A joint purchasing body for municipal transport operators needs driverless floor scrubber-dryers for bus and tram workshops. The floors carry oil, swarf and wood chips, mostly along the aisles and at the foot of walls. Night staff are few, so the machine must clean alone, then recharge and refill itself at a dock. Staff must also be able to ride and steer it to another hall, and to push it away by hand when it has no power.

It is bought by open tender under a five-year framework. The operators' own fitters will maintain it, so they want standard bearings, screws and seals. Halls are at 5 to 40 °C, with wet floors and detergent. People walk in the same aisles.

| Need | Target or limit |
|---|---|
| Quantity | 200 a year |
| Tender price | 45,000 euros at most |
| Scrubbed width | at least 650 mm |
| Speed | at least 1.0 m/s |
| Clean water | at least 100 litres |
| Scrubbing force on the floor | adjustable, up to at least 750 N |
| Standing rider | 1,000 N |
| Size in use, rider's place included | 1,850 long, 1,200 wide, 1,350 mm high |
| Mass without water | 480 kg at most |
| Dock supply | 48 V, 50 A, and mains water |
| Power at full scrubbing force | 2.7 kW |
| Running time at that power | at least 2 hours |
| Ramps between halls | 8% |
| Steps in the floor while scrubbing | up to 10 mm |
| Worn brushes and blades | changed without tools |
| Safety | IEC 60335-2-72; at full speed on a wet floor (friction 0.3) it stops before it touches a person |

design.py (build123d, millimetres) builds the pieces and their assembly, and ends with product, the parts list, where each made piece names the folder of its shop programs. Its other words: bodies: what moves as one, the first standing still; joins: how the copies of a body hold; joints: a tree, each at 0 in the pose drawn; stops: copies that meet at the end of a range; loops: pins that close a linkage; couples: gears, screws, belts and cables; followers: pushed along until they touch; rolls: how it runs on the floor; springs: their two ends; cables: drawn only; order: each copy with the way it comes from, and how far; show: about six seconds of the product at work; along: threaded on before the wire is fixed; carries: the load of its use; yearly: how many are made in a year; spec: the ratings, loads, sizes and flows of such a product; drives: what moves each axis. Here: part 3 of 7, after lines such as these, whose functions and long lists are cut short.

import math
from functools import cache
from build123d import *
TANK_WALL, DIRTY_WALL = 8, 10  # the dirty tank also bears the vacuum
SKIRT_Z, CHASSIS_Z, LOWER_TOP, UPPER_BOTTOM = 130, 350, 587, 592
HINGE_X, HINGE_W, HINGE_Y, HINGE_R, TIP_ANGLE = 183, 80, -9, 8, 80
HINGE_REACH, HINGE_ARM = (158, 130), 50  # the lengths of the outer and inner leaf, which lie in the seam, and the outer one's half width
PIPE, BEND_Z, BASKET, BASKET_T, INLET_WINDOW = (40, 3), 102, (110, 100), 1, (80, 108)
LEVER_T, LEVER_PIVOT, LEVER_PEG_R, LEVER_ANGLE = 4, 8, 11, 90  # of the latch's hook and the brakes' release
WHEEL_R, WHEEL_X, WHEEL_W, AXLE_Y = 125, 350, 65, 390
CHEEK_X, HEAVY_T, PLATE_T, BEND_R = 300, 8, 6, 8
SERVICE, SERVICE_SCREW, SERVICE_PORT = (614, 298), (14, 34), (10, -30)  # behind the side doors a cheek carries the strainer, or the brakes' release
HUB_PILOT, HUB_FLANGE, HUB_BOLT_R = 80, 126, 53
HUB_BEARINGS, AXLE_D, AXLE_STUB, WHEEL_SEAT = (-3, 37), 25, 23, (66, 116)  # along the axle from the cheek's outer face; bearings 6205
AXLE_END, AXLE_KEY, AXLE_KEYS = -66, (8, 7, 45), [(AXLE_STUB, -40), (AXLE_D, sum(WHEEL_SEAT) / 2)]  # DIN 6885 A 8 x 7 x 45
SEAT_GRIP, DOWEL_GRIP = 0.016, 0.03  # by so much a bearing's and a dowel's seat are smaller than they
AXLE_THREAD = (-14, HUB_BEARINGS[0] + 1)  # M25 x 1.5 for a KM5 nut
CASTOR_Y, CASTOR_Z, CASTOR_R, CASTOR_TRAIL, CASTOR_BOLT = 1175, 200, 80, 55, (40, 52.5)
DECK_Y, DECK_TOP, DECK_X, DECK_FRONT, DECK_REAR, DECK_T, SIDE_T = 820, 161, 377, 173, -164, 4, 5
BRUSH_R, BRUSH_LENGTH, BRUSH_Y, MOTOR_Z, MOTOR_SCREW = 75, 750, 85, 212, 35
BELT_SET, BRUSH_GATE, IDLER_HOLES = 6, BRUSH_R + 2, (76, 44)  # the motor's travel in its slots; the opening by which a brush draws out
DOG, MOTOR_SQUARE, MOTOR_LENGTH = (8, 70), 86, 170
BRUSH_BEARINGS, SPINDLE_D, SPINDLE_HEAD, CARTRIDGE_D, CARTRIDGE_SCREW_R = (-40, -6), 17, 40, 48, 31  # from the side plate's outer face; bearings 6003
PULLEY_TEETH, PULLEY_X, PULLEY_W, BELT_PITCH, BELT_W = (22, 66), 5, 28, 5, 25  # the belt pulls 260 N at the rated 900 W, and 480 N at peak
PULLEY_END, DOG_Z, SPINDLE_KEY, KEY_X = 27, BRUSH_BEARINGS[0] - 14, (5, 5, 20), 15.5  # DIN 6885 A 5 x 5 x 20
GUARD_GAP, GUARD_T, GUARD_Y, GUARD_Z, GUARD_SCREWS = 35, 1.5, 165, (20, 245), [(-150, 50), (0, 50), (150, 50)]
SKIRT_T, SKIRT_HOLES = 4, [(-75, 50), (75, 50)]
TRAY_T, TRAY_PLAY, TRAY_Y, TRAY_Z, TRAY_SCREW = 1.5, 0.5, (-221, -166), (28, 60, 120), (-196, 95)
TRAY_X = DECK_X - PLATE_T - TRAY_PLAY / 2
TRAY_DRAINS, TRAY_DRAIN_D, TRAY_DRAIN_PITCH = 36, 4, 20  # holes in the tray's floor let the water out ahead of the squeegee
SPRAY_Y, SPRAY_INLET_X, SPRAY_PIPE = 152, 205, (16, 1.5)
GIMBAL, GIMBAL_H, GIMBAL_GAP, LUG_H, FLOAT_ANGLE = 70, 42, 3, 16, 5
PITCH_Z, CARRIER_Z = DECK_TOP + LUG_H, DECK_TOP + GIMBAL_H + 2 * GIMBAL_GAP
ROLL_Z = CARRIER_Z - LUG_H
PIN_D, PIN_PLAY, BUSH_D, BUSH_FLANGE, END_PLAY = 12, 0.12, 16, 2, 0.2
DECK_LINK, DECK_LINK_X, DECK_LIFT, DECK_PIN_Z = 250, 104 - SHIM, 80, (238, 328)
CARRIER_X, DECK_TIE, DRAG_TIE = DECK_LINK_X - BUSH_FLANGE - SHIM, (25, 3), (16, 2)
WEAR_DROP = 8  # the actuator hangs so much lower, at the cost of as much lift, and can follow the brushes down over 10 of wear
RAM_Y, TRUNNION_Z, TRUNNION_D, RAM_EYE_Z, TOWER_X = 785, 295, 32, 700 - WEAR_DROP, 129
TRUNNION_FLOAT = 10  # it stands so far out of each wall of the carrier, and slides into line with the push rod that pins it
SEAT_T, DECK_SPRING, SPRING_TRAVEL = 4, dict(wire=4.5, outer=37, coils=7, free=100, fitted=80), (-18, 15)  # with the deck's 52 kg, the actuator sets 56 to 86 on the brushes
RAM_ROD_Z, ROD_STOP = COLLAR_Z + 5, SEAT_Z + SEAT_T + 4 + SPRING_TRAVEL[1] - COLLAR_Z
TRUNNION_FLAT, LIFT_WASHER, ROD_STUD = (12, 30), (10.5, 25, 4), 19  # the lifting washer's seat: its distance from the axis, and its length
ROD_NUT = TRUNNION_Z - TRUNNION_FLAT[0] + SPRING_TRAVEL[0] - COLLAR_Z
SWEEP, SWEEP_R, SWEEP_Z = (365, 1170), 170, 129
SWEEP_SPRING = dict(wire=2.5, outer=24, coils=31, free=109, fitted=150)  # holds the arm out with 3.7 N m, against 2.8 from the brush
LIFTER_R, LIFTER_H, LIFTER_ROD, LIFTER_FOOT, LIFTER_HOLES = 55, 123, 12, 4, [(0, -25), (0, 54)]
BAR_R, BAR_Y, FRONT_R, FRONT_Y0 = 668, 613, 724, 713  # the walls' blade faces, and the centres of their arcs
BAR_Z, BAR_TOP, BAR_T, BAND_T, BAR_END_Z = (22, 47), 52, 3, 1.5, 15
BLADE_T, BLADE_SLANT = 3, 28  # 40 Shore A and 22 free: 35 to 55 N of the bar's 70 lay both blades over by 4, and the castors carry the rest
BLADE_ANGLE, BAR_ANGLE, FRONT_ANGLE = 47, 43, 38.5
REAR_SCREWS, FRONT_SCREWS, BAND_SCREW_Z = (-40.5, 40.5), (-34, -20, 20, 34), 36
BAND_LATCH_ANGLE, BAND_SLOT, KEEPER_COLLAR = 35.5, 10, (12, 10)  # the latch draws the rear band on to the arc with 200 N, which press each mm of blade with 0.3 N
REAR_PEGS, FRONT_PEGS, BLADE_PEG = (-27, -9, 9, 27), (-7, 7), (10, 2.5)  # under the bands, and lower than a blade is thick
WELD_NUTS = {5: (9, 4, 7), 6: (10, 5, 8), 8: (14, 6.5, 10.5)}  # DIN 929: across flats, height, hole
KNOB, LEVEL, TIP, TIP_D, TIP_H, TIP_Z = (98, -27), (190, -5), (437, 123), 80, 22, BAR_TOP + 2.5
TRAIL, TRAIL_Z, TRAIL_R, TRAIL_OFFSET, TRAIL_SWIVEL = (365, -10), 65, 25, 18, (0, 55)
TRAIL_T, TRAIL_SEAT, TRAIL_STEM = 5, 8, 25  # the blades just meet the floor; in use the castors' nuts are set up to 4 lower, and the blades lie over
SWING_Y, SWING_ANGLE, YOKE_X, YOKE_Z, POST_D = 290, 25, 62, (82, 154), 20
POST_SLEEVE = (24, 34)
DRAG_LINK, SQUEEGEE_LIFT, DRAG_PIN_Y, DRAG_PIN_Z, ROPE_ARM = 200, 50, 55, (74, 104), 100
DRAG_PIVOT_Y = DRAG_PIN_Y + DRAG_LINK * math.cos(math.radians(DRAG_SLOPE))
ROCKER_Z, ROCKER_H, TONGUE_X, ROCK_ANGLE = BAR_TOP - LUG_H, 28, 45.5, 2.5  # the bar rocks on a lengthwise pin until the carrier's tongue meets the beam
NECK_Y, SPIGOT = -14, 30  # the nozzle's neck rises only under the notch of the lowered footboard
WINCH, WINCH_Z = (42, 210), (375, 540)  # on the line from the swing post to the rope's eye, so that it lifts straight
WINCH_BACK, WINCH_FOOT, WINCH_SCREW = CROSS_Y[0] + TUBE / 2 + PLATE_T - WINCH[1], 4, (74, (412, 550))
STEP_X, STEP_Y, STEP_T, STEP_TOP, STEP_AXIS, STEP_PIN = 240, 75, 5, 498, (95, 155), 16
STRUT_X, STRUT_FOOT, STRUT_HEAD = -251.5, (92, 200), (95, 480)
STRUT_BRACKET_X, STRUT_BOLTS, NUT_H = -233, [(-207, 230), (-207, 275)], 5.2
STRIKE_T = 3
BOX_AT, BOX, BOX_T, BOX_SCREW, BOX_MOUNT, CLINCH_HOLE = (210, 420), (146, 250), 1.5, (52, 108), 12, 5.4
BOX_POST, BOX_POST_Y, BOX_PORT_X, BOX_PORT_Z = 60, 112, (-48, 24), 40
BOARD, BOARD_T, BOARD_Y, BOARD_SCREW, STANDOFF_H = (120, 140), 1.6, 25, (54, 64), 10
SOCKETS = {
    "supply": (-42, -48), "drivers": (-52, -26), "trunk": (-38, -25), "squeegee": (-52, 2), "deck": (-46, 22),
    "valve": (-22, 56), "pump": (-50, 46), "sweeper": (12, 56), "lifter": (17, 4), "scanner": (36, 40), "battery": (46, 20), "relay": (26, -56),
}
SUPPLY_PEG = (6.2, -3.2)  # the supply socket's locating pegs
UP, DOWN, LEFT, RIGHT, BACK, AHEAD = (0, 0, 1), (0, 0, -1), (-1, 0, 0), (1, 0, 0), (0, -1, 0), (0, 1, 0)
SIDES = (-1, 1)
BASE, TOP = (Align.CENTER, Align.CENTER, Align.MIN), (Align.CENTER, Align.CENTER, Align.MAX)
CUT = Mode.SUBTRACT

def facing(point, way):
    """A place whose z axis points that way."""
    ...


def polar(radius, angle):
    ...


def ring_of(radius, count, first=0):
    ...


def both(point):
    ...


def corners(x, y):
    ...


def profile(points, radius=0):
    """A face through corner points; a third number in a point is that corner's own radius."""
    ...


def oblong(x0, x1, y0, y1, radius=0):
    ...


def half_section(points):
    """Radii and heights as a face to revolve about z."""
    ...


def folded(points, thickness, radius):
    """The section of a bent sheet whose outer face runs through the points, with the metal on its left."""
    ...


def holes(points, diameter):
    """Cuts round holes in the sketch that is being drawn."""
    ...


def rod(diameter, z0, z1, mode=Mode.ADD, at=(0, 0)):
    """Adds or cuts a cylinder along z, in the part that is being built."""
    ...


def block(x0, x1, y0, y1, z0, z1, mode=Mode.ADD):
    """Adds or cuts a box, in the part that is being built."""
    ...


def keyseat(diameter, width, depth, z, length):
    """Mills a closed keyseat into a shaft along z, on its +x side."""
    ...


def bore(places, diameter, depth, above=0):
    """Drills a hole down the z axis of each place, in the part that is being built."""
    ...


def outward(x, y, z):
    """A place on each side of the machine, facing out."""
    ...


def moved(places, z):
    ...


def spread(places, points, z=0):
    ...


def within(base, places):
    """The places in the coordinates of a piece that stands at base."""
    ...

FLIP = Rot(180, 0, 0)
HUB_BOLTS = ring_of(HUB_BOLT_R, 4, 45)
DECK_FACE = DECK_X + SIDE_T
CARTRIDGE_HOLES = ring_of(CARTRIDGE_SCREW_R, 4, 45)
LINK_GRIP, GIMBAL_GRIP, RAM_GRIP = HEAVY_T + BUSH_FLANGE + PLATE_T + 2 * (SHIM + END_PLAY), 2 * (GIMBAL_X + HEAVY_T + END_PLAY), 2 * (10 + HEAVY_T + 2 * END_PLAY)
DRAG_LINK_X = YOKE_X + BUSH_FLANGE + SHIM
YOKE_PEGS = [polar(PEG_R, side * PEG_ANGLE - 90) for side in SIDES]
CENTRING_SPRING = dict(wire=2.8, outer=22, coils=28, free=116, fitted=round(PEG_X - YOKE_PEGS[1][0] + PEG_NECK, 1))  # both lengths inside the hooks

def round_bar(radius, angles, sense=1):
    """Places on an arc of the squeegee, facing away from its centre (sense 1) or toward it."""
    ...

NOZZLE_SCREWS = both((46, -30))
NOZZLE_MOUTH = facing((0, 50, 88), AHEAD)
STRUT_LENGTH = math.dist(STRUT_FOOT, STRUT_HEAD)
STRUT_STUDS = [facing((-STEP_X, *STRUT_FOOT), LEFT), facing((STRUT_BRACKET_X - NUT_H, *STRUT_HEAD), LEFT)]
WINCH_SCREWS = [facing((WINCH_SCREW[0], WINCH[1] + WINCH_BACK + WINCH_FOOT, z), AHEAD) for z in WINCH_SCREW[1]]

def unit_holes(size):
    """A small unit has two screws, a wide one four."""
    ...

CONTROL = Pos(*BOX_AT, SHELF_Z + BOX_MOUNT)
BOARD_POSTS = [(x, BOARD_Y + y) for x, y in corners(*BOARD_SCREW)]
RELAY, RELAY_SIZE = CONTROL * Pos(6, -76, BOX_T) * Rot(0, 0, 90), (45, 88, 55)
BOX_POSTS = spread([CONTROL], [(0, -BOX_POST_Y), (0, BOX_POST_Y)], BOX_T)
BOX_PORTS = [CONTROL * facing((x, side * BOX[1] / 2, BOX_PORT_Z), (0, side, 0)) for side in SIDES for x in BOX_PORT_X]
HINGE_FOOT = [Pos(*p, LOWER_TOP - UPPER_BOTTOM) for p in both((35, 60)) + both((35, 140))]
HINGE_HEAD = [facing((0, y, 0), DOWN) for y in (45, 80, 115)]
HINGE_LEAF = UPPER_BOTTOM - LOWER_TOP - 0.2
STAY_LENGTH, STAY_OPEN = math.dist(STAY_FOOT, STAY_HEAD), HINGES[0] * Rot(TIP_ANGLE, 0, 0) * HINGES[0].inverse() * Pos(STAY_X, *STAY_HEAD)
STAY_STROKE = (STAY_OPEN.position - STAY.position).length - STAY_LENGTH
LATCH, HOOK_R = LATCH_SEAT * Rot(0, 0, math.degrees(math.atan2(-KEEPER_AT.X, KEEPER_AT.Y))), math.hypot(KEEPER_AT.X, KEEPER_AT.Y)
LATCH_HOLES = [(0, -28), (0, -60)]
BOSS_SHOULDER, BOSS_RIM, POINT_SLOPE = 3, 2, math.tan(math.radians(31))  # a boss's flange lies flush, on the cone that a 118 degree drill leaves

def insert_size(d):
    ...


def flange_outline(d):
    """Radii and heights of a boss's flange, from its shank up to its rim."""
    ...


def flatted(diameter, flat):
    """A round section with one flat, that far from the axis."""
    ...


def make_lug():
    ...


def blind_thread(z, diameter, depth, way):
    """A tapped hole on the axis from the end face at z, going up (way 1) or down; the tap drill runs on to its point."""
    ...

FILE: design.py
def make_axle():
    r, stub, collar, end = AXLE_D / 2, AXLE_STUB / 2 - 0.01, HUB_BEARINGS[1] + 15, WHEEL_SEAT[1] - 0.5
    with BuildPart() as axle:
        points = [(0, AXLE_END), (stub - 1, AXLE_END), (stub, AXLE_END + 1), (stub, AXLE_THREAD[0]), (r, AXLE_THREAD[0] + 1), (r, collar), (16, collar), (16, WHEEL_SEAT[0] - 1), (15, WHEEL_SEAT[0])]
        revolve(half_section(points + [(r - 0.01, WHEEL_SEAT[0]), (r - 0.01, end - 1), (r - 1, end), (0, end)]), Axis.Z)
        blind_thread(end, 10, 20, -1)
        for diameter, z in AXLE_KEYS:
            keyseat(diameter, AXLE_KEY[0], 4, z, AXLE_KEY[2])
    return axle.part


def sleeve(inside, outside, length):
    with BuildPart() as tube:
        revolve(half_section([(inside / 2 + 0.3, 0), (outside / 2, 0), (outside / 2, length), (inside / 2 + 0.3, length), (inside / 2, length - 0.3), (inside / 2, 0.3)]), Axis.Z)
    return tube.part


def make_axle_sleeve():
    return sleeve(AXLE_D + 0.2, 32, HUB_BEARINGS[1] - HUB_BEARINGS[0] - 15)


def flat_washer(outside, inside, thickness):
    with BuildPart() as washer:
        with BuildSketch():
            Circle(outside / 2)
            Circle(inside / 2, mode=CUT)
        extrude(amount=thickness)
    return washer.part


def make_wheel_washer():
    return flat_washer(40, 11, 5)


def make_yoke_washer():
    return flat_washer(32, 9, 3)


def make_end_washer():
    return flat_washer(22, 6.6, 3)


# ---------------------------------------------------------------- links and pins
def link(length, width, rope_at=None):
    with BuildPart() as bar:
        with BuildSketch():
            with Locations((length / 2, 0)):
                SlotCenterToCenter(length, width)
            holes([(0, 0), (length, 0)], BUSH_D)
            if rope_at:
                holes([(rope_at, 0)], 8)
        extrude(amount=HEAVY_T)
    return bar.part


def make_deck_link():
    return link(DECK_LINK, 36)


def make_drag_link():
    return link(DRAG_LINK, 26, DRAG_LINK - ROPE_ARM)


def round_tube(diameter, wall, length):
    with BuildPart() as tube:
        rod(diameter, -length / 2, length / 2)
        rod(diameter - 2 * wall, -length / 2, length / 2, CUT)
        bore([facing((diameter / 2, 0, 0), RIGHT)], 3, wall + 1)  # vent for welding
    return tube.part


def make_deck_tie():
    return round_tube(*DECK_TIE, 2 * DECK_LINK_X)


def make_drag_tie():
    return round_tube(*DRAG_TIE, 2 * DRAG_LINK_X)


def flanged_bush(inside, outside, flange, length):
    a, b, t = inside / 2, outside / 2 + 0.04, BUSH_FLANGE - 0.1
    with BuildPart() as bush:
        revolve(half_section([(a, -t), (flange / 2, -t), (flange / 2, 0), (b, 0), (b, length - 0.5), (b - 0.5, length), (a + 0.3, length), (a, length - 0.3)]), Axis.Z)
    return bush.part


def make_link_bush():
    return flanged_bush(PIN_D, BUSH_D, 22, HEAVY_T)


def make_yoke_bush():
    return flanged_bush(POST_D, POST_SLEEVE[0], 32, 20)


def clevis_pin(grip):
    """Its head bears at z = 0; the groove takes a DIN 6799 clip of size 9."""
    r, g = (PIN_D - PIN_PLAY) / 2, grip
    with BuildPart() as pin:
        revolve(half_section([(0, 3), (9.5, 3), (10, 2.5), (10, 0), (r, 0), (r, -g), (4.5, -g), (4.5, -g - 1.15), (r, -g - 1.15), (r, -g - 3.2), (r - 0.8, -g - 4), (0, -g - 4)]), Axis.Z)
    return pin.part


def make_link_pin():
    return clevis_pin(LINK_GRIP)


def make_gimbal_pin():
    return clevis_pin(GIMBAL_GRIP)


def make_actuator_pin():
    return clevis_pin(RAM_GRIP)


def make_deck_carrier():
    top = DECK_PIN_Z[1] + 20 - CARRIER_Z
    with BuildPart() as carrier:
        with BuildSketch(Plane.XZ.offset(-52)):
            add(folded([(-CARRIER_X, top), (-CARRIER_X, 0), (CARRIER_X, 0), (CARRIER_X, top)], PLATE_T, BEND_R))
        extrude(amount=112)
        with BuildSketch(Plane.YZ):
            add(profile([(-60, 0), (52, 0), (52, 50, 10), (20, top, 14), (-60, top, 30)]))
        extrude(amount=CARRIER_X, both=True, mode=Mode.INTERSECT)
        bore([at for z in DECK_PIN_Z for at in outward(CARRIER_X, 0, z - CARRIER_Z)], PIN_D, PLATE_T)
        bore(outward(CARRIER_X, RAM_Y - DECK_Y, TRUNNION_Z - CARRIER_Z), TRUNNION_D, PLATE_T)
    return carrier.part


def make_gimbal_block():  # its edges are the stops of pitch and roll
    offset_z = (ROLL_Z - PITCH_Z) / 2
    with BuildPart() as cross:
        Box(GIMBAL, GIMBAL, GIMBAL_H)
        bore([facing((GIMBAL / 2, 0, -offset_z), RIGHT), facing((0, GIMBAL / 2, offset_z), AHEAD)], PIN_D, GIMBAL)
    return cross.part


def make_trunnion():
    r, half = (TRUNNION_D - 0.2) / 2, CARRIER_X + TRUNNION_FLOAT
    with BuildPart() as bar:
        revolve(half_section([(0, -half), (r - 1, -half), (r, 1 - half), (r, half - 1), (r - 1, half), (0, half)]), Axis.Z)
        bore([facing((0, r, 0), AHEAD)], BUSH_D, 2 * r)
        block(-r, r, -r, -TRUNNION_FLAT[0], -TRUNNION_FLAT[1] / 2, TRUNNION_FLAT[1] / 2, CUT)
    return bar.part


def make_spring_seat():  # its neck is the push rod's guide bush
    r, neck = PIN_D / 2, BUSH_D / 2 + 0.04
    with BuildPart() as seat:
        revolve(half_section([(r, -26), (neck - 0.5, -26), (neck, -25.5), (neck, -0.1), (19, -0.1), (19, SEAT_T), (13.5, SEAT_T), (13.5, SEAT_T + 3), (12.5, SEAT_T + 4), (r, SEAT_T + 4)]), Axis.Z)
    return seat.part


def make_push_rod():  # presses the deck down through the spring, and lifts it by the washer that its nut clamps
    r, n = (PIN_D - PIN_PLAY) / 2, ROD_NUT
    with BuildPart() as push:
        stud = [(0, 23), (5, 23), (6, 22), (6, 8), (4.7, 8), (4.7, 5), (19, 5), (19, 0), (13.5, 0), (13.5, -4), (9, -4), (9, ROD_STOP)]
        revolve(half_section(stud + [(r, ROD_STOP), (r, n), (3.9, n), (3.9, n - 3), (5, n - 3), (5, n + 1 - ROD_STUD), (4, n - ROD_STUD), (0, n - ROD_STUD)]), Axis.Z)
    return push.part


def coil(spring):
    with BuildPart() as tube:
        rod(spring["outer"], 0, spring["fitted"])
        rod(spring["outer"] - 2 * spring["wire"], 0, spring["fitted"], CUT)
    return tube.part


def make_deck_spring():
    return coil(DECK_SPRING)


def make_centring_spring():
    return coil(CENTRING_SPRING)


def make_sweeper_spring():
    return coil(SWEEP_SPRING)


# ---------------------------------------------------------------- scrub deck
def make_deck_housing():
    with BuildPart() as housing:
        with BuildSketch(Plane.YZ):
            add(folded([(DECK_FRONT, 35), (DECK_FRONT, DECK_TOP), (DECK_REAR, DECK_TOP), (DECK_REAR, 125)], DECK_T, 5))
        extrude(amount=DECK_X, both=True)
        bore([Pos(SPRAY_INLET_X, SPRAY_Y, DECK_TOP)], 9, DECK_T)
    return housing.part


def cartridge_hole(point):
    """Cuts a cartridge's seat, with two notches that let the drive dog through."""
    with Locations(point):
        Circle(CARTRIDGE_D / 2 + 0.1, mode=CUT)
        RectangleRounded(DOG[0] + 2, DOG[1] + 2, 2, mode=CUT)


def deck_side(gate):
    """A side plate: one brush is driven through it, and the other, at y = gate, draws out through its opening."""
    with BuildPart() as side:
        with BuildSketch():
            rear, front, top = TRAY_Y[0] - 1, DECK_FRONT + 4, DECK_TOP + 4
            add(profile([(rear, 25), (front, 25), (front, top), (46, top), (46, MOTOR_Z + 48), (-46, MOTOR_Z + 48), (-46, top), (DECK_REAR - 10, top), (rear, TRAY_Z[2])], 6))
            cartridge_hole((-gate, BRUSH_R))
            holes([(a - gate, BRUSH_R + b) for a, b in CARTRIDGE_HOLES] + [(a + gate, BRUSH_R + b) for a, b in both(IDLER_HOLES)], 5)
            holes([p for p in GUARD_SCREWS if p[0] * gate <= 0], 5)
            holes([TRAY_SCREW], 6.6)
            with Locations((gate, 0)):
                SlotCenterToCenter(2 * BRUSH_R, 2 * BRUSH_GATE, rotation=90, mode=CUT)
            with Locations((0, MOTOR_Z)):
                SlotCenterToCenter(BELT_SET, 40.2, rotation=90, mode=CUT)
                with Locations(*corners(MOTOR_SCREW, MOTOR_SCREW)):
                    SlotCenterToCenter(BELT_SET, 6.6, rotation=90, mode=CUT)
        extrude(amount=SIDE_T)
    return side.part


def make_left_deck_side():
    return deck_side(BRUSH_Y)


def make_right_deck_side():
    return deck_side(-BRUSH_Y)


def make_idler_plate():  # comes off with its bearing to free the brush
    r, (x, y) = BRUSH_GATE, IDLER_HOLES
    with BuildPart() as plate:
        with BuildSketch():
            half = [(r, -50), (r, y - 22), (x + 8, y - 12), (x + 8, y + 11), (35, r + 7)]
            add(profile(half + [(-a, b) for a, b in reversed(half)], 6))
            cartridge_hole((0, 0))
            holes([*CARTRIDGE_HOLES, (GUARD_SCREWS[0][0] + BRUSH_Y, GUARD_SCREWS[0][1] - BRUSH_R)], 5)
            holes(both(IDLER_HOLES), 5.5)
        extrude(amount=SIDE_T)
    return plate.part


def make_deck_lug():
    return make_lug()


def spray_pipe_holes():
    r = SPRAY_PIPE[0] / 2
    return [([Pos(SPRAY_INLET_X, 0, r)], 9), ([facing((x, 0, -r), DOWN) for x in range(-330, 331, 60)], 2)]


def make_spray_pipe():
    with BuildPart() as pipe:
        with BuildSketch(Plane.YZ):
            Circle(SPRAY_PIPE[0] / 2)
            Circle(SPRAY_PIPE[0] / 2 - SPRAY_PIPE[1], mode=CUT)
        extrude(amount=DECK_X, both=True)
        for places, diameter in spray_pipe_holes():
            bore(places, diameter, 4)
    return pipe.part


def make_cartridge():  # a brush's bearing housing, for two sealed bearings
    r, inner, outer = CARTRIDGE_D / 2, BRUSH_BEARINGS[0], BRUSH_BEARINGS[1]
    with BuildPart() as housing:
        outside = [(r - 1, inner), (r, inner + 1), (r, 0), (38, 0), (38, 3.5), (37.5, 4)]
        seat = 17.5 - SEAT_GRIP / 2
        inside = [(18, 4), (seat, 3.5), (seat, outer), (15, outer), (15, inner + 10), (seat, inner + 10), (seat, inner + 0.5), (18, inner)]
        revolve(half_section(outside + inside), Axis.Z)
        bore([Pos(*p, 4) for p in CARTRIDGE_HOLES], 5.5, 4)
    return housing.part


def spindle(end, reach=0):
    """Its head enters the brush, so much further if it stands on an idler plate, and throws the water off the bearings."""
    r, head, z = SPINDLE_D / 2, SPINDLE_HEAD / 2, BRUSH_BEARINGS[0]
    with BuildPart() as shaft:
        revolve(half_section([(0, z - reach - 24), (head - 2, z - reach - 24), (head, z - reach - 22), (head, z - 2), (11, z - 2), (11, z), (r, z), (r, end - 1), (r - 0.5, end - 0.5), (0, end - 0.5)]), Axis.Z)
        blind_thread(end - 0.5, 6, 12, -1)
        bore([facing((0, head, DOG_Z - reach), AHEAD)], 8 - DOWEL_GRIP, 2 * head)
    return shaft.part


def make_idler_spindle():
    return spindle(BRUSH_BEARINGS[1] + 10, SIDE_T)


def make_drive_spindle():
    with BuildPart() as shaft:
        add(spindle(PULLEY_END))
        keyseat(SPINDLE_D, SPINDLE_KEY[0], 3, KEY_X, SPINDLE_KEY[2])
    return shaft.part


def make_spindle_sleeve():
    return sleeve(SPINDLE_D + 0.2, 22, BRUSH_BEARINGS[1] - BRUSH_BEARINGS[0] - 10)


def make_belt_guard():
    t, y, (z0, z1), deep = GUARD_T, GUARD_Y, GUARD_Z, GUARD_GAP - SIDE_T - 5
    with BuildPart() as guard:
        with BuildSketch(Plane.XZ.offset(-z0)):
            add(folded([(y, -deep), (y, t), (-y, t), (-y, -deep)], t, t))
        extrude(amount=z0 - z1 + 6)
        with BuildSketch(Plane.YZ):
            add(folded([(z1, -deep), (z1, t), (z1 - 6, t)], t, t))
        extrude(amount=y - 5, both=True)
        bore([Pos(*p, t) for p in GUARD_SCREWS], 5.5, t)
        bore([Pos(*p, t) for p in SKIRT_HOLES], WELD_NUTS[5][2], t)
    return guard.part


def side_strip(z0, z1, thickness):
    with BuildPart() as strip:
        with BuildSketch():
            add(oblong(-GUARD_Y + 3, GUARD_Y - 3, z0, z1, 4))
            holes(GUARD_SCREWS + SKIRT_HOLES, 5.5)
        extrude(amount=thickness)
    return strip.part


def make_deck_skirt():
    return side_strip(0, 70, SKIRT_T)


def make_skirt_strip():
    return side_strip(36, 64, BAND_T)


def make_debris_tray():
    (y0, y1), (z0, lip, top) = TRAY_Y, TRAY_Z
    with BuildPart() as tray:
        with BuildSketch(Plane.YZ):
            add(folded([(y0 + 2, top - 2), (y0 + 2, z0), (y1 - 2, z0), (y1 - 2, lip)], TRAY_T, TRAY_T))
        extrude(amount=TRAY_X, both=True)
        with BuildSketch(Plane.XY.offset(z0)), Locations((0, (y0 + y1) / 2)), GridLocations(TRAY_DRAIN_PITCH, 0, TRAY_DRAINS, 1):
            Circle(TRAY_DRAIN_D / 2)
        extrude(amount=TRAY_T, mode=CUT)
    return tray.part


def make_tray_end():
    with BuildPart() as end:
        with BuildSketch():
            add(oblong(*TRAY_Y, TRAY_Z[0] - 2, TRAY_Z[2], 3))
            holes([TRAY_SCREW], 6)
        extrude(amount=PLATE_T)
    return end.part


# ---------------------------------------------------------------- squeegee
def arc_strip(radius, thickness, angle, z0, z1, screws=(), hole=0, pegs=(), notches=()):
    """A strip that is rolled about the z axis, from that radius outward, and hangs to -y."""
    with BuildPart() as strip:
        revolve(Rot(0, 0, -90 - angle) * half_section([(radius, z0), (radius + thickness, z0), (radius + thickness, z1), (radius, z1)]), Axis.Z, 2 * angle)
        bore(round_bar(radius + thickness, screws), hole, thickness + 1, 1)
        if pegs:
            bore(round_bar(radius + thickness, pegs), BLADE_PEG[0] + 0.3, thickness + 1, 1)
        for a in notches:
            with Locations(Rot(0, 0, a) * Pos(0, -radius, z0)):
                Box(5, 3 * thickness, 24, mode=CUT)
    return strip.part


def make_rear_wall():
    return arc_strip(BAR_R - BAR_T, BAR_T, BAR_ANGLE, *BAR_Z, REAR_SCREWS, WELD_NUTS[6][2])

def make_front_wall():
    return arc_strip(FRONT_R, BAR_T, FRONT_ANGLE, *BAR_Z, FRONT_SCREWS, WELD_NUTS[6][2])


def make_rear_blade():  # its tips slant out toward the floor
    with BuildPart() as blade:
        add(arc_strip(BAR_R, BLADE_T, BLADE_ANGLE, 0, BAR_TOP, REAR_SCREWS, 6.6, REAR_PEGS))
        for side in SIDES:
            corner = profile([(0, 6), (0, BAR_TOP), (-side * BLADE_SLANT, BAR_TOP)])
            extrude(Rot(0, 0, side * BLADE_ANGLE) * (Plane.XZ.offset(BAR_R) * corner), amount=2 * BLADE_T, both=True, mode=CUT)
    return blade.part


def make_front_blade():  # its notches let the water into the channel
    return arc_strip(FRONT_R - BLADE_T, BLADE_T, FRONT_ANGLE, 0, BAR_TOP, FRONT_SCREWS, 6.6, FRONT_PEGS, range(-32, 33, 8))


def make_rear_band():  # hangs on the left screw, and slides on the right one as the latch draws it tight
    with BuildPart() as band:
        add(arc_strip(BAR_R + BLADE_T, BAND_T, BAR_ANGLE, BAR_Z[0], BAR_TOP, REAR_SCREWS[:1], 6.6))
        with BuildSketch(Plane(round_bar(BAR_R + BLADE_T, REAR_SCREWS)[1])):
            SlotCenterToCenter(BAND_SLOT, 6.6)
        extrude(amount=2 * BAND_T, both=True, mode=CUT)
    return band.part


def make_front_band():
    return arc_strip(FRONT_R - BLADE_T - BAND_T, BAND_T, FRONT_ANGLE, BAR_Z[0], BAR_Z[1], FRONT_SCREWS, 6.6)


def make_blade_peg():  # plug-welded to a wall; a blade hangs on it
    return flat_washer(BLADE_PEG[0], 4, BLADE_PEG[1])


def make_bar_end():  # shuts the channel's tip but for a slot at the floor
    with BuildPart() as end:
        with BuildSketch():
            RectangleRounded(15, BAR_TOP - BAR_END_Z, 1)
        extrude(amount=BAR_T)
    return end.part


def make_bar_top():
    rear, front = [(x, BAR_Y + y) for x, y in (polar(BAR_R, a - 90) for a in (-BAR_ANGLE, 0, BAR_ANGLE))], [(x, FRONT_Y0 + y) for x, y in (polar(FRONT_R, a - 90) for a in (FRONT_ANGLE, 0, -FRONT_ANGLE))]
    with BuildPart() as top:
        with BuildSketch():
            with BuildLine():
                ThreePointArc(*rear)
                Line(rear[2], front[0])
                ThreePointArc(*front)
                Line(front[2], rear[0])
            make_face()
            with Locations((0, KNOB[1] - 5)):
                SlotOverall(64, 28, mode=CUT)
            holes(both(KNOB), WELD_NUTS[8][2])
            holes(both(TIP), 6.6)
            holes(NOZZLE_SCREWS, 5)
        extrude(amount=BAR_TOP - BAR_Z[1])
    return top.part


def make_trail_bracket():
    low = BAR_TOP - TRAIL_Z - TRAIL_SEAT
    with BuildPart() as bracket:
        with BuildSketch(Plane.YZ):
            add(folded([(-15, 0), (36, 0), (60, low), (84, low)], TRAIL_T, TRAIL_T))
        extrude(amount=16, both=True)
        bore([Pos(0, 0, TRAIL_T)], 9, TRAIL_T)
    return bracket.part


def make_tip_roller():
    r = TIP_D / 2
    with BuildPart() as roller:
        revolve(half_section([(6, 0), (r, 0, 5), (r, TIP_H, 5), (11, TIP_H), (11, TIP_H - 2), (6, TIP_H - 2)]), Axis.Z)
    return roller.part


def make_roller_pin():  # a shoulder bolt that stands on the bar's top
    r, top = (PIN_D - 0.2) / 2, TIP_Z - BAR_TOP + TIP_H - 2 + 0.3
    with BuildPart() as pin:
        revolve(half_section([(0, -14), (2.3, -14), (3, -13.3), (3, -2), (2.3, -2), (2.3, 0), (r, 0), (r, top), (10, top), (10, top + 3), (9.5, top + 3.5), (0, top + 3.5)]), Axis.Z)
        block(-1, 1, -11, 11, top + 1.7, top + 4, CUT)
    return pin.part


def make_nozzle():  # its neck rises over the carrier plate to a beaded spigot for the hose's cuff
    mouth, slot = Pos(0, 0, -BAR_TOP) * NOZZLE_MOUTH, KNOB[1] - 5

    def duct(inset):
        with BuildPart() as neck:
            with BuildSketch(Plane(facing((0, NECK_Y, 17), AHEAD))) as throat:
                Ellipse(35 - inset, 13.5 - inset)
            with BuildSketch(Plane(mouth).offset(-SPIGOT)):
                Circle(PIPE[0] / 2 - inset)
            loft()
            extrude(throat.sketch, amount=NECK_Y - slot, dir=BACK)
            with Locations(mouth):
                rod(PIPE[0] - 2 * inset, -SPIGOT, 0)
        return neck.part

    with BuildPart() as nozzle:
        with BuildSketch():
            add(oblong(-56, 56, -52, FRONT_Y0 - FRONT_R, 12))
        extrude(amount=31, taper=4)
        fillet(nozzle.faces().sort_by(Axis.Z)[-1].edges(), 6)
        add(duct(0))
        with Locations(mouth * Pos(0, 0, -6)):
            Cone(PIPE[0] / 2 + 1, PIPE[0] / 2, 6, align=BASE)
        with BuildSketch(), Locations((0, slot)):
            SlotOverall(64, 28)
        extrude(amount=28, mode=CUT)
        add(duct(PIPE[1]), mode=CUT)
        bore([Pos(*p, 6) for p in NOZZLE_SCREWS], 5.5, 6)
        bore([Pos(*p, 6) for p in NOZZLE_SCREWS], 10, 0, 40)
    return nozzle.part


def make_carrier_plate():  # the bar slides off its two open slots
    x, y = KNOB
    with BuildPart() as plate:
        with BuildSketch():
            half = [(60, -6, 6), (60, y - 14, 5), (x - 4.5, y - 14, 2), (x - 4.5, y + 4.5, 4.4), (x + 4.5, y + 4.5, 4.4), (x + 4.5, y - 14, 2), (x + 30, y - 14, 8), (x + 30, 10, 15), (YOKE_X + 10, DRAG_PIN_Y - 19, 15), (TONGUE_X, DRAG_PIN_Y - 19, 5), (TONGUE_X, DRAG_PIN_Y + 22, 8)]
            add(profile(half + [(-p[0], *p[1:]) for p in reversed(half)]))
        extrude(amount=5)
    return plate.part


def make_carrier_ear():
    with BuildPart() as ear:
        with BuildSketch():
            add(profile([(-13, ROCKER_Z - ROCKER_H / 2, 3), (13, ROCKER_Z - ROCKER_H / 2, 3), (13, DRAG_PIN_Z[1] + 13, 11), (-13, DRAG_PIN_Z[1] + 13, 11)]))
            holes([(0, z) for z in DRAG_PIN_Z], PIN_D)
        extrude(amount=PLATE_T)
    return ear.part


def make_rocker_beam():  # joins the ears
    with BuildPart() as beam:
        with BuildSketch():
            Rectangle(2 * (YOKE_X - PLATE_T), ROCKER_H)
            Circle(BUSH_D / 2, mode=CUT)
        extrude(amount=2 * HEAVY_T)
    return beam.part


def make_yoke():
    (z0, z1), pivot = YOKE_Z, DRAG_PIVOT_Y - SWING_Y
    with BuildPart() as yoke:
        with BuildSketch(Plane.XZ.offset(-26)):
            add(folded([(YOKE_X, z0), (YOKE_X, z1), (-YOKE_X, z1), (-YOKE_X, z0)], PLATE_T, BEND_R))
        extrude(amount=82)
        bore([Pos(0, 0, z1)], POST_SLEEVE[1] + 0.2, PLATE_T)
        bore([Pos(*p, z1) for p in YOKE_PEGS], 8.2, PLATE_T)
        bore([at for z in DRAG_PIN_Z for at in outward(YOKE_X, pivot, z + SQUEEGEE_LIFT / 2)], PIN_D, PLATE_T)
    return yoke.part


def make_yoke_sleeve():
    return sleeve(*POST_SLEEVE, YOKE_Z[1] - YOKE_Z[0])


# ---------------------------------------------------------------- control box
def make_control_box():
    t, y, x = BOX_T, BOX[1] / 2, BOX[0] / 2
    with BuildPart() as tray:
        with BuildSketch(Plane.YZ):
            add(folded([(-y, t + BOX_POST), (-y, 0), (y, 0), (y, t + BOX_POST)], t, t))
        extrude(amount=x - 5, both=True)
        with BuildSketch(Plane.XZ):
            add(folded([(-x, t + BOX_POST), (-x, 0), (x, 0), (x, t + BOX_POST)], t, t))
        extrude(amount=y - 5, both=True)
        bore([Pos(*p, t) for p in corners(*BOX_SCREW)], 5.5, t)
        bore([Pos(*p, t) for p in BOARD_POSTS], 4.2, t)
        bore(within(CONTROL, spread([RELAY], unit_holes(RELAY_SIZE)) + BOX_POSTS), CLINCH_HOLE, t)
        bore(within(CONTROL, BOX_PORTS), 32, t)
    return tray.part


def make_box_lid():  # lies on the walls, and is screwed from above to two posts
    t, x, top = BOX_T, BOX[0] / 2 + 2 * BOX_T, BOX_POST + 2 * BOX_T
    with BuildPart() as lid:
        with BuildSketch(Plane.XZ):
            add(folded([(x, top - 22), (x, top), (-x, top), (-x, top - 22)], t, t))
        extrude(amount=BOX[1] / 2 + 2, both=True)
        bore(moved(within(CONTROL, BOX_POSTS), BOX_POST + t), 4.5, t)
    return lid.part


def make_control_board():
    with BuildPart() as board:
        with BuildSketch():
            Rectangle(*BOARD)
            holes(corners(*BOARD_SCREW), 3.2)
            holes([(SOCKETS["supply"][0] + side * SUPPLY_PEG[0], SOCKETS["supply"][1] + SUPPLY_PEG[1]) for side in SIDES], 3)
        extrude(amount=BOARD_T)
    return board.part


# ---------------------------------------------------------------- standard parts
def hexagon(across_flats, z0, z1, mode=Mode.ADD):
    with BuildSketch(Plane.XY.offset(z0)) as section:
        RegularPolygon(across_flats / 2, 6, major_radius=False)
    extrude(section.sketch, amount=z1 - z0, mode=mode)


def shank(d, length):
    return [(0, -length), (d / 2 - min(0.6, d * 0.12), -length), (d / 2, min(0.6, d * 0.12) - length)]


@cache
def make_cap_screw(d, length):  # ISO 4762
    head, key = {3: (5.5, 2.5), 4: (7, 3), 5: (8.5, 4), 6: (10, 5), 8: (13, 6), 10: (16, 8)}[d]
    with BuildPart() as screw:
        revolve(half_section(shank(d, length) + [(d / 2, 0), (head / 2, 0), (head / 2, 0.9 * d), (head / 2 - 0.1 * d, d), (0, d)]), Axis.Z)
        hexagon(key, 0.45 * d, d, CUT)
    return screw.part


@cache
def make_button_screw(d, length):  # ISO 7380
    head, key, high = {3: (5.7, 2), 4: (7.6, 2.5), 5: (9.5, 3), 6: (10.5, 4), 8: (14, 5), 10: (17.5, 6)}[d] + (0.55 * d,)
    with BuildPart() as screw:
        revolve(half_section(shank(d, length) + [(d / 2, 0), (head / 2, 0), (head / 2, 0.15 * high), (0.45 * head, 0.4 * high), (0.33 * head, 0.78 * high), (0.2 * head, high), (0, high)]), Axis.Z)
        hexagon(key * 0.9, 0.4 * high, high, CUT)
    return screw.part


@cache
def make_sunk_screw(d, length):  # ISO 10642
    with BuildPart() as screw:
        revolve(half_section(shank(d, length) + [(d / 2, -0.62 * d), (1.12 * d, 0), (0, 0)]), Axis.Z)
        hexagon(0.66 * d, -0.44 * d, 0, CUT)
    return screw.part


@cache
def make_tapping_screw(length):  # 4.2, pan head
    with BuildPart() as screw:
        revolve(half_section([(0, -length), (0.4, -length), (2.1, 3.36 - length), (2.1, 0), (4, 0), (4, 2), (2.6, 3.5), (0, 3.5)]), Axis.Z)
        block(-2, 2, -0.4, 0.4, 1.6, 4, CUT)
        block(-0.4, 0.4, -2, 2, 1.6, 4, CUT)
    return screw.part


@cache
def make_lock_nut(d):  # ISO 7040
    flats, high, top = {6: (10, 5.2, 7), 8: (13, 6.8, 9.2), 10: (16, 8.4, 11.4)}[d]
    with BuildPart() as nut:
        hexagon(flats, 0, high)
        rod(flats - 2, high, top)
        rod(d, 0, top, CUT)
    return nut.part


def make_nut(d):  # ISO 4032 M6, ISO 4035 M8
    flats, high = {6: (10, NUT_H), 8: (13, 4)}[d]
    with BuildPart() as nut:
        hexagon(flats, 0, high)
        rod(d, 0, high, CUT)
    return nut.part


@cache
def make_weld_nut(d):  # DIN 929
    flats, high, hole = WELD_NUTS[d]
    with BuildPart() as nut:
        hexagon(flats, 0, high)
        rod(hole - 0.2, -0.7, 0)
        rod(d, -0.7, high, CUT)
    return nut.part


def make_clinch_nut():  # M4
    with BuildPart() as nut:
        rod(7.9, 0, 2)
        rod(CLINCH_HOLE, -0.9, 0)
        rod(4, -0.9, 2, CUT)
    return nut.part


@cache
def make_ring(inside, outside, width):  # a bearing's ring, a washer, a standoff
    with BuildPart() as ring:
        rod(outside, 0, width)
        rod(inside, 0, width, CUT)
    return ring.part


@cache
def make_clip(groove, outside, thickness):  # DIN 6799, open to +x
    with BuildPart() as clip:
        with BuildSketch():
            Circle(outside / 2)
            Circle(groove / 2, mode=CUT)
            add(profile([(0, -0.42 * groove), (0.3 * groove, -0.42 * groove), (outside, -0.62 * groove), (outside, 0.62 * groove), (0.3 * groove, 0.42 * groove), (0, 0.42 * groove)]), mode=CUT)
        extrude(amount=thickness)
    return clip.part


@cache
def make_key(width, height, length):  # DIN 6885 A; it lies along z and stands on x = 0
    with BuildPart() as key:
        with BuildSketch(Plane.YZ):
            SlotOverall(length, width, rotation=90)
        extrude(amount=height)
    return key.part


def make_dowel(length):  # ISO 2338, 8 across
    with BuildPart() as pin:
        revolve(half_section([(0, 0), (3.2, 0), (4, 0.8), (4, length - 0.8), (3.2, length), (0, length)]), Axis.Z)
    return pin.part


@cache
def make_tank_insert(d):  # a flanged boss of the tank's own plastic round a blind brass nut, which stands proud
    """Drawn as welded. As bought, its shank tapers up to 0.8 over the hole; the tool turns it by two notches until the flange has melted into its seat."""
    (across, length), (root, rim) = insert_size(d), flange_outline(d)
    with BuildPart() as insert:
        revolve(half_section([(0, -length), (across / 2 - 1, -length), (across / 2, -TANK_WALL), root, rim, (rim[0], -0.5), (0.75 * d, 0), (0, 0)]), Axis.Z)
        rod(d, -2 * d, 0, CUT)
        for p in ring_of(across / 2, 2, 90):
            rod(d / 2, -BOSS_RIM, 0, CUT, p)
    return insert.part


def make_heat_insert():
    with BuildPart() as insert:
        rod(7, -10, 0)
        rod(6, -10, 0, CUT)
    return insert.part


@cache
def make_thumb_screw(d, length):  # DIN 653
    r, high = 2 * d, d - 1
    with BuildPart() as screw:
        revolve(half_section(shank(d, length) + [(d / 2, 0), (r - 1, 0), (r, 1), (r, high - 1), (r - 1, high), (0, high)]), Axis.Z)
    return screw.part


def make_keeper_screw():  # DIN 464 M6 x 16
    r, high = KEEPER_COLLAR[0] / 2, KEEPER_COLLAR[1]
    with BuildPart() as screw:
        revolve(half_section(shank(6, 16) + [(3, 0), (r, 0), (r, high), (11, high), (12, high + 1), (12, high + 4), (11, high + 5), (0, high + 5)]), Axis.Z)
    return screw.part


def make_shoulder_screw():  # ISO 7379 8 x 16, M6
    with BuildPart() as screw:
        revolve(half_section(shank(6, 11) + [(3, 0), (3.97, 0), (3.97, 16), (6.5, 16), (6.5, 21.5), (0, 21.5)]), Axis.Z)
        hexagon(4, 18, 22, CUT)
    return screw.part


@cache
def make_spacer(length, d=5):
    with BuildPart() as spacer:
        hexagon(d + 3, 0, length)
        rod(d, -SIDE_T, 0)
        rod(d, length - 12, length, CUT)
    return spacer.part


@cache
def make_rubber_mount(d, outside, height, stud):
    with BuildPart() as mount:
        rod(outside, 0, height)
        if stud:
            rod(d, -stud, 0)
        rod(d, height - 1.6 * d, height, CUT)
    return mount.part


@cache
def make_panel_nut(d):
    with BuildPart() as nut:
        hexagon(d + 3.5, 0, 4)
        rod(d + 6, 0, 4, Mode.INTERSECT)
        rod(d, 0, 4, CUT)
    return nut.part


@cache
def make_grommet(hole, wall):
    r = hole / 2
    with BuildPart() as grommet:
        revolve(half_section([(r - 3, 2), (r + 3, 2), (r + 3, 0), (r, 0), (r, -wall), (r + 1.2, -wall), (r - 0.5, -wall - 2.5), (r - 3, -wall - 2.5)]), Axis.Z)
    return grommet.part


def make_tank_rest():
    with BuildPart() as rest:
        revolve(half_section([(0, -12), (3, -12), (5, -TANK_WALL), (4.2, -TANK_WALL), (4.2, 0), (14, 0), (12, UPPER_BOTTOM - LOWER_TOP), (0, UPPER_BOTTOM - LOWER_TOP)]), Axis.Z)
    return rest.part


# ---------------------------------------------------------------- bought units: running gear
def keyway(diameter, width, over, z0, z1):
    rod(diameter, z0, z1, CUT)
    block(0, diameter / 2 + over, -width / 2 - 0.02, width / 2 + 0.02, z0, z1, CUT)


def make_wheel_motor():  # flange, reducer, motor, brake and encoder cap
    f = -HEAVY_T
    with BuildPart() as case:
        steps = [(HUB_FLANGE / 2, 0, 15), (57, 15, 100), (50, 100, 210), (45, 210, 245), (30, 245, 265)]
        revolve(half_section([(30, f), *[(r, f - z) for r, a, b in steps for z in (a, b)], (0, f - 265), (0, AXLE_END - 6), (20, AXLE_END - 6), (20, -16), (30, -16)]), Axis.Z)
        block(40, 76, -18, 18, -190, -140)  # plug socket
        block(40, 60, -4, 4, -240, -232)  # brake release
        bore([Pos(*p, f) for p in HUB_BOLTS], 10, 16)
    return case.part


def make_wheel_motor_output():
    with BuildPart() as output:
        rod(39.8, AXLE_END - 5.8, -16)
        keyway(AXLE_STUB, AXLE_KEY[0], 3.3, AXLE_END - 6, -16)
    return output.part


def make_shaft_nut():  # KM5
    with BuildPart() as nut:
        revolve(half_section([(12.5, 0), (19, 0), (19, 5), (16, 7), (12.5, 7)]), Axis.Z)
        with PolarLocations(19, 4):
            Box(4, 5, 20, mode=CUT)
    return nut.part


def make_shaft_seal():  # 32 x 52 x 7
    with BuildPart() as seal:
        revolve(half_section([(16, 0), (18, 0), (19, 5), (23.5, 5), (23.5, 0), (26, 0), (26, 7), (16, 7)]), Axis.Z)
    return seal.part


def make_wheel():
    z0 = WHEEL_X - CHEEK_X - HEAVY_T
    z1, (a, b) = z0 + WHEEL_W, WHEEL_SEAT
    with BuildPart() as wheel:
        revolve(half_section([(0, a), (80, a, 6), (84, z0), (WHEEL_R, z0, 8), (WHEEL_R, z1, 8), (98, z1), (96, z1 - 3), (88, z1 - 3), (82, z1 - 14, 5), (34, z1 - 14, 5), (28, b), (0, b)]), Axis.Z)
        keyway(AXLE_D, AXLE_KEY[0], 3.3, a, b)
    return wheel.part


def make_castor_plate():
    with BuildPart() as plate:
        with BuildSketch():
            RectangleRounded(108, 135, 10)
            holes(corners(*CASTOR_BOLT), 11)
        extrude(amount=-6)
        revolve(half_section([(0, -6), (45, -6), (45, -16), (10, -16), (10, -26.2), (16, -26.2), (16, -30), (0, -30)]), Axis.Z)
    return plate.part


def castor_fork(crown, top, thick, pin, trail, drop, half, leg, axle):
    with BuildPart() as fork:
        rod(crown, top - thick, top)
        with BuildSketch(Plane.YZ):
            add(profile([(crown / 3, top), (-crown / 3, top), (-trail - 1.3 * axle, -drop + axle, axle), (-trail - axle, -drop - 1.2 * axle, axle / 2), (-trail + 1.2 * axle, -drop - 1.2 * axle, axle / 2), (crown / 3, top - thick)]))
        extrude(amount=half + leg, both=True)
        block(-half, half, -200, 200, -300, top - thick, CUT)
        with Locations(facing((0, -trail, -drop), RIGHT)):
            Cylinder(axle / 2 - 0.05, 2 * (half + leg + 3))
        rod(pin + 0.1, top - thick, top, CUT)
    return fork.part


def castor_wheel(radius, half, axle):
    with BuildPart() as wheel:
        web = 0.6 * half
        side = [(axle / 2, half), (axle + 1, half), (axle + 2, web), (0.68 * radius, web), (0.74 * radius, half - 1), (radius, half - 1, 0.45 * half)]
        revolve(half_section([(p[0], -p[1], *p[2:]) for p in side] + side[::-1]), Axis.Z)
    return wheel.part


def make_castor_fork():
    return castor_fork(90, -16.1, 10, 20, CASTOR_TRAIL, CASTOR_Z - CASTOR_R, 27, 6, 14)


def make_castor_wheel():
    return castor_wheel(CASTOR_R, 26.8, 14)


def make_trail_stem():
    with BuildPart() as stem:
        revolve(half_section([(0, TRAIL_STEM), (4, TRAIL_STEM), (4, 0), (14, 0), (14, -7), (4, -7), (4, -13.2), (7, -13.2), (7, -15), (0, -15)]), Axis.Z)
    return stem.part


def make_trail_fork():
    return castor_fork(32, -7.1, 6, 8, TRAIL_OFFSET, TRAIL_Z - TRAIL_R, 10, 2.5, 6)


def make_trail_wheel():
    return castor_wheel(TRAIL_R, 9.8, 6)


# ---------------------------------------------------------------- bought units: deck and actuators
def make_brush():
    half, socket = BRUSH_LENGTH / 2, DECK_FACE + BRUSH_BEARINGS[0] - 24.6
    with BuildPart() as brush:
        with BuildSketch():
            Circle(46)
            for angle in range(0, 360, 20):
                add(Rot(0, 0, angle) * profile([(44, -3), (BRUSH_R + 1, -8), (BRUSH_R + 1, 8), (44, 3)]))
            Circle(BRUSH_R, mode=Mode.INTERSECT)
        extrude(amount=half, both=True)
        for end in (Pos(0, 0, half), FLIP * Pos(0, 0, half)):
            bore([end], CARTRIDGE_D + 6, half - socket - 21.5)
            bore([end], SPINDLE_HEAD + 0.3, half - socket)
            with Locations(end):
                Box(DOG[0] + 0.3, DOG[1] + 2, half - socket - 4, align=TOP, mode=CUT)
    return brush.part


def make_brush_motor():
    with BuildPart() as case:
        with BuildSketch(Plane.XY.offset(-SIDE_T)):
            RectangleRounded(MOTOR_SQUARE, MOTOR_SQUARE, 8)
        extrude(amount=-MOTOR_LENGTH)
        rod(76, -SIDE_T - MOTOR_LENGTH - 18, -SIDE_T - MOTOR_LENGTH)
        rod(40, -SIDE_T, -2)
        rod(SPINDLE_D + 0.1, -40, 0, CUT)
        bore([Pos(*p, -SIDE_T) for p in corners(MOTOR_SCREW, MOTOR_SCREW)], 6, 14)
    return case.part


def make_brush_motor_shaft():  # with its key
    with BuildPart() as shaft:
        rod(SPINDLE_D, -39.9, PULLEY_X)
        rod(13.98, PULLEY_X, PULLEY_END - 0.5)
        block(4, 9, -2.5, 2.5, PULLEY_X + 2, PULLEY_END - 2)
        rod(6, PULLEY_END - 14, PULLEY_END, CUT)
    return shaft.part


def pulley_radius(teeth):
    return teeth * BELT_PITCH / (2 * math.pi) - 0.57  # 5MGT


def pulley(teeth, bore_d, section, flange=0):
    with BuildPart() as wheel:
        revolve(half_section(section), Axis.Z)
        with BuildSketch(Plane.XY.offset(PULLEY_X + flange)), PolarLocations(pulley_radius(teeth) - 0.4, teeth):
            Circle(1.55)
        extrude(amount=PULLEY_W - 2 * flange, mode=CUT)
        keyway(bore_d, SPINDLE_KEY[0], 2.3, 0, PULLEY_END)
    return wheel.part


def make_motor_pulley():  # its flanges guide the belt, and the end washer lies in its face
    r, a, b = pulley_radius(PULLEY_TEETH[0]), PULLEY_X, PULLEY_X + PULLEY_W
    rim = [(r + 3, a), (r + 3, a + 1), (r, a + 1), (r, b - 1), (r + 3, b - 1), (r + 3, b)]
    return pulley(PULLEY_TEETH[0], 14, [(0, a), *rim, (11.5, b), (11.5, PULLEY_END), (0, PULLEY_END)], 1)


def make_brush_pulley():  # dished on both sides, over the cartridge's screws and the guard's nuts
    r, a, b, nose = pulley_radius(PULLEY_TEETH[1]), PULLEY_X, PULLEY_X + PULLEY_W, BRUSH_BEARINGS[1] + 10
    inner = [(0, nose), (11.4, nose), (11.4, a), (16, a), (16, a + 9), (r - 7, a + 9), (r - 7, a), (r, a)]
    return pulley(PULLEY_TEETH[1], SPINDLE_D, inner + [(r, b), (r - 7, b), (r - 7, a + 15), (16, a + 15), (16, PULLEY_END), (0, PULLEY_END)])


def make_belt():  # its teeth lie in the pulleys' grooves
    small, large = (pulley_radius(n) for n in PULLEY_TEETH)
    span = math.hypot(BRUSH_Y, MOTOR_Z - BRUSH_R)
    angle = math.degrees(math.acos((large - small) / span))

    def loop(more):
        (a, b), (c, d) = polar(large + more, angle), polar(small + more, angle)
        with BuildSketch() as outline:
            with BuildLine():
                ThreePointArc((a, b), (-large - more, 0), (a, -b))
                Line((a, -b), (span + c, -d))
                ThreePointArc((span + c, -d), (span + small + more, 0), (span + c, d))
                Line((span + c, d), (a, b))
            make_face()
        return outline.face()

    with BuildPart() as belt:
        with BuildSketch(Plane.XY.offset(PULLEY_X + (PULLEY_W - BELT_W) / 2)):
            add(loop(1.8))
            add(loop(0), mode=CUT)
        extrude(amount=BELT_W)
    return belt.part


def make_ram():  # eye, gear case, tube and motor
    with BuildPart() as case:
        with BuildSketch(Plane.YZ):
            Circle(12)
            add(oblong(-12, 12, -20, 0))
            Circle(PIN_D / 2, mode=CUT)
        extrude(amount=10, both=True)
        with BuildSketch(Plane.XY.offset(-20)), Locations((24, 0)):
            SlotCenterToCenter(48, 52)
        extrude(amount=-42)
        rod(40, -200, -62)
        rod(48, -150, -62, at=(50, 0))
        rod(25.1, -200, -65, CUT)
    return case.part


def make_ram_rod():
    with BuildPart() as ram_rod:
        rod(25, 0, RAM_EYE_Z + WEAR_DROP - RAM_ROD_Z - 165)
        rod(12, 0, 22, CUT)
    return ram_rod.part


def make_winch():
    back, height = WINCH_BACK, WINCH_Z[1] - WINCH_Z[0]
    with BuildPart() as case:
        with BuildSketch():
            add(oblong(-20, 20, back, 20, 5))
        extrude(amount=height)
        rod(38, 55, height - 30, at=(40, 0))
        block(0, 60, -20, 20, height - 30, height)
        rod(16.1, 0, 80, CUT)
        block(-10, WINCH_SCREW[0] + 10 - WINCH[0], back, back + WINCH_FOOT, 20, WINCH_SCREW[1][1] + 10 - WINCH_Z[0])
        bore(within(Pos(*WINCH, WINCH_Z[0]), WINCH_SCREWS), 6.6, WINCH_FOOT)
    return case.part


def make_winch_rod():
    with BuildPart() as winch_rod:
        rod(16, -45, 50)
        bore([facing((0, 8, -37), AHEAD)], 6, 16)
    return winch_rod.part


def make_lifter():  # flange, gear case, tube and motor
    (_, a), (_, b) = LIFTER_HOLES
    with BuildPart() as case:
        with BuildSketch():
            SlotCenterPoint((0, (a + b) / 2), (0, b), 20)
            holes(LIFTER_HOLES, 5.5)
        extrude(amount=-LIFTER_FOOT)
        with BuildSketch():
            SlotCenterPoint((0, 15), (0, 30), 34)
        extrude(amount=-28)
        rod(30, -LIFTER_H, -28)
        rod(28, -90, -28, at=(0, 30))
        rod(LIFTER_ROD + 0.1, -LIFTER_H, -40, CUT)
    return case.part


def make_lifter_rod():
    with BuildPart() as lifter_rod:
        rod(LIFTER_ROD, 0, 90)
        rod(6, 0, 14, CUT)
    return lifter_rod.part


def make_sweeper_motor():
    with BuildPart() as case:
        revolve(half_section([(8.05, -3), (11.9, -3), (11.9, 0), (32, 0), (32, 65), (29, 65), (29, 160), (22, 166), (0, 166), (0, 30), (8.05, 30)]), Axis.Z)
        for p in corners(18, 18):
            rod(5, 0, 10, CUT, p)
    return case.part


def make_sweeper_shaft():
    with BuildPart() as shaft:
        rod(16, -15, 29.9)
        with BuildSketch(Plane.XY.offset(-15)):
            add(flatted(11.96, 4.98))
        extrude(amount=-24.5)
        rod(6, -40, -26, CUT)
    return shaft.part


def make_side_brush():
    hub = SWEEP_Z + PLATE_T - 15
    with BuildPart() as brush:
        revolve(half_section([(14, 72), (72, 72), (74, 84), (60, 96), (22, 100), (20, hub), (0, hub), (0, hub - 25), (14, hub - 25)]), Axis.Z)
        for angle in range(0, 360, 12):
            revolve(Rot(0, 0, angle) * half_section([(48, 74), (SWEEP_R - 38, 0), (SWEEP_R, 0), (SWEEP_R - 2, 12), (70, 78)]), Axis.Z, 10)
        with BuildSketch(Plane.XY.offset(hub)):
            add(flatted(12, 5))
        extrude(amount=-25, mode=CUT)
    return brush.part


def strut_eye(x, z):
    with Locations(facing((x, 0, z), RIGHT)):
        Cylinder(7.5, 15.6)
        Cylinder(4.02, 15.6, mode=CUT)


def make_strut():
    with BuildPart() as tube:
        rod(18, 42, STRUT_LENGTH - 22)
        block(-2, 8, -4, 4, STRUT_LENGTH - 23, STRUT_LENGTH - 5)
        strut_eye(STRUT_STUDS[1].position.X - 8 - STRUT_X, STRUT_LENGTH)
        rod(8.1, 42, 150.05, CUT)
    return tube.part


def make_strut_rod():
    with BuildPart() as piston:
        rod(8, 5, 150)
        strut_eye(-STEP_X - 8 - STRUT_X, 0)
    return piston.part


def make_stay():  # its origin is the rod's eye, with the upper body shut
    mouth = STAY_LENGTH - STAY_STROKE - 62
    with BuildPart() as tube:
        rod(22, mouth, STAY_LENGTH - 24)
        rod(10, STAY_LENGTH - 24, STAY_LENGTH - 5)
        strut_eye(0, STAY_LENGTH)
        rod(10.1, mouth, mouth + 20, CUT)
        rod(18.1, mouth + 20, STAY_LENGTH - 28, CUT)
    return tube.part


def make_stay_rod():
    with BuildPart() as piston:
        rod(10, 5, STAY_LENGTH - 42)
        rod(18, STAY_LENGTH - 42, STAY_LENGTH - 34)
        strut_eye(0, 0)
    return piston.part


def make_strike():
    with BuildPart() as strike:
        revolve(half_section(shank(6, 10) + [(3, 0), (13.5, 0), (13.5, STRIKE_T), (0, STRIKE_T)]), Axis.Z)
        hexagon(4, 0.5, STRIKE_T, CUT)
    return strike.part


# ---------------------------------------------------------------- bought units: hinges, hoses and fittings
def hinge_half(section, width, radius, fixed, stop=None):
    """A hinge's leaf about the x axis: the fixed one has the outer knuckles and the pin, the other the middle knuckle and, if it has a stop, a finger."""
    with BuildPart() as leaf:
        with BuildSketch(Plane.YZ):
            add(section)
            Circle(radius)
        extrude(amount=width / 2, both=True)
        with Locations(Rot(0, 90, 0)):
            if fixed:
                Cylinder(radius + 0.3, width / 2 + 0.4, mode=CUT)
                Cylinder(radius / 2, width)
            else:
                for side in SIDES:
                    rod(2 * radius + 0.6, *sorted((side * width / 4, side * width)), CUT)
                Cylinder(radius / 2 + 0.05, width, mode=CUT)
        if stop:
            with BuildSketch(Plane.YZ):
                add(profile([polar(radius - 1, stop), polar(1.6 * radius, stop), polar(1.6 * radius, stop - 18), polar(radius - 1, stop - 35)]))
            extrude(amount=width / 4, both=True)
    return leaf.part


def make_hinge_foot():  # a flush hinge: both leaves lie in the seam, one inside the other, so that their screws are loaded in shear
    (outer, inner), low, half = HINGE_REACH, LOWER_TOP - UPPER_BOTTOM, HINGE_W / 2
    with BuildPart() as leaf:
        with BuildSketch(Plane.XY.offset(low)):
            side = [(half, 0), (half, 25), (HINGE_ARM, 40), (HINGE_ARM, outer, 8)]
            add(profile(side + [(-p[0], *p[1:]) for p in reversed(side)]))
        extrude(amount=HINGE_LEAF)
        with Locations(Rot(0, 90, 0)):
            Cylinder(HINGE_R, HINGE_W)
            Cylinder((HINGE_R - DOWEL_GRIP) / 2, HINGE_W, mode=CUT)
        block(-half / 2 - 0.2, half / 2 + 0.2, -HINGE_R, inner + 1, -HINGE_R, HINGE_R, CUT)
        with Locations(*moved(HINGE_FOOT, HINGE_LEAF)):
            CounterSinkHole(3.3, 6.72, HINGE_LEAF, 90)
    return leaf.part


def make_hinge_head():
    with BuildPart() as leaf:
        add(hinge_half(oblong(5.6, 8.6, 1, 16), HINGE_W, HINGE_R, False))
        block(-HINGE_W / 4, HINGE_W / 4, 5.6, HINGE_REACH[1], -HINGE_LEAF, 0)
        with Locations(*moved(HINGE_HEAD, HINGE_LEAF)):
            CounterSinkHole(3.3, 6.72, HINGE_LEAF, 90)
    return leaf.part


def lever_base(outline, screw_holes, screw):
    """A plate with a riveted pivot, and a peg that ends its lever's swing."""
    top = 2 * LEVER_T + 0.1
    with BuildPart() as base:
        with BuildSketch():
            add(outline)
            holes(screw_holes, screw + 0.5)
        extrude(amount=LEVER_T)
        rod(LEVER_PIVOT, LEVER_T, top)
        rod(14, top, top + 2)
        rod(4, LEVER_T, 2 * LEVER_T, at=(LEVER_PEG_R, 0))
    return base.part


def lever(outline):
    with BuildPart() as arm:
        with BuildSketch(Plane.XY.offset(LEVER_T + 0.05)):
            Circle(17)
            add(outline)
            Circle(LEVER_PIVOT / 2 + 0.05, mode=CUT)
            SlotArc(Edge.make_circle(LEVER_PEG_R, start_angle=-LEVER_ANGLE, end_angle=0), 4.1, mode=CUT)
        extrude(amount=LEVER_T)
    return arm.part


def make_latch():
    return lever_base(oblong(-15, 15, LATCH_HOLES[1][1] - 10, 15, 6), LATCH_HOLES, 6)


def make_latch_hook():  # swings over the keeper, and holds the upper body shut
    with BuildSketch() as hook:
        add(oblong(-16, 12, 0, HOOK_R + 16, 8))
        SlotArc(Edge.make_circle(HOOK_R, start_angle=70, end_angle=91), 10.6, mode=CUT)
    return lever(hook.face())


def make_latch_keeper():
    with BuildPart() as keeper:
        revolve(half_section(shank(6, 10) + [(3, 0), (5, 0), (5, 14), (9, 14), (9, 18), (0, 18)]), Axis.Z)
        hexagon(5, 14.5, 18, CUT)
    return keeper.part


def service_foot():
    return oblong(-26, 26, -46, 46, 6)


def make_brake_release():  # with the stops of two Bowden cables
    with BuildPart() as base:
        add(lever_base(service_foot(), both(SERVICE_SCREW), 5))
        for p in both(SERVICE_PORT):
            rod(9, -16, 0, at=p)
    return base.part


def make_release_lever():
    return lever(oblong(-70, 0, -9, 9, 8))


def make_strainer():  # head with its cock, a bowl that unscrews, and two barbs that pass the cheek
    with BuildPart() as strainer:
        with BuildSketch():
            add(service_foot())
            holes(both(SERVICE_SCREW), 5.5)
        extrude(amount=LEVER_T)
        block(-25, 25, -42, 24, LEVER_T, 24)
        rod(46, 24, 64, at=(0, -18))
        block(-16, 16, 12, 18, 24, 38)
        for p in both(SERVICE_PORT):
            rod(12, -28, 0, at=p)
    return strainer.part
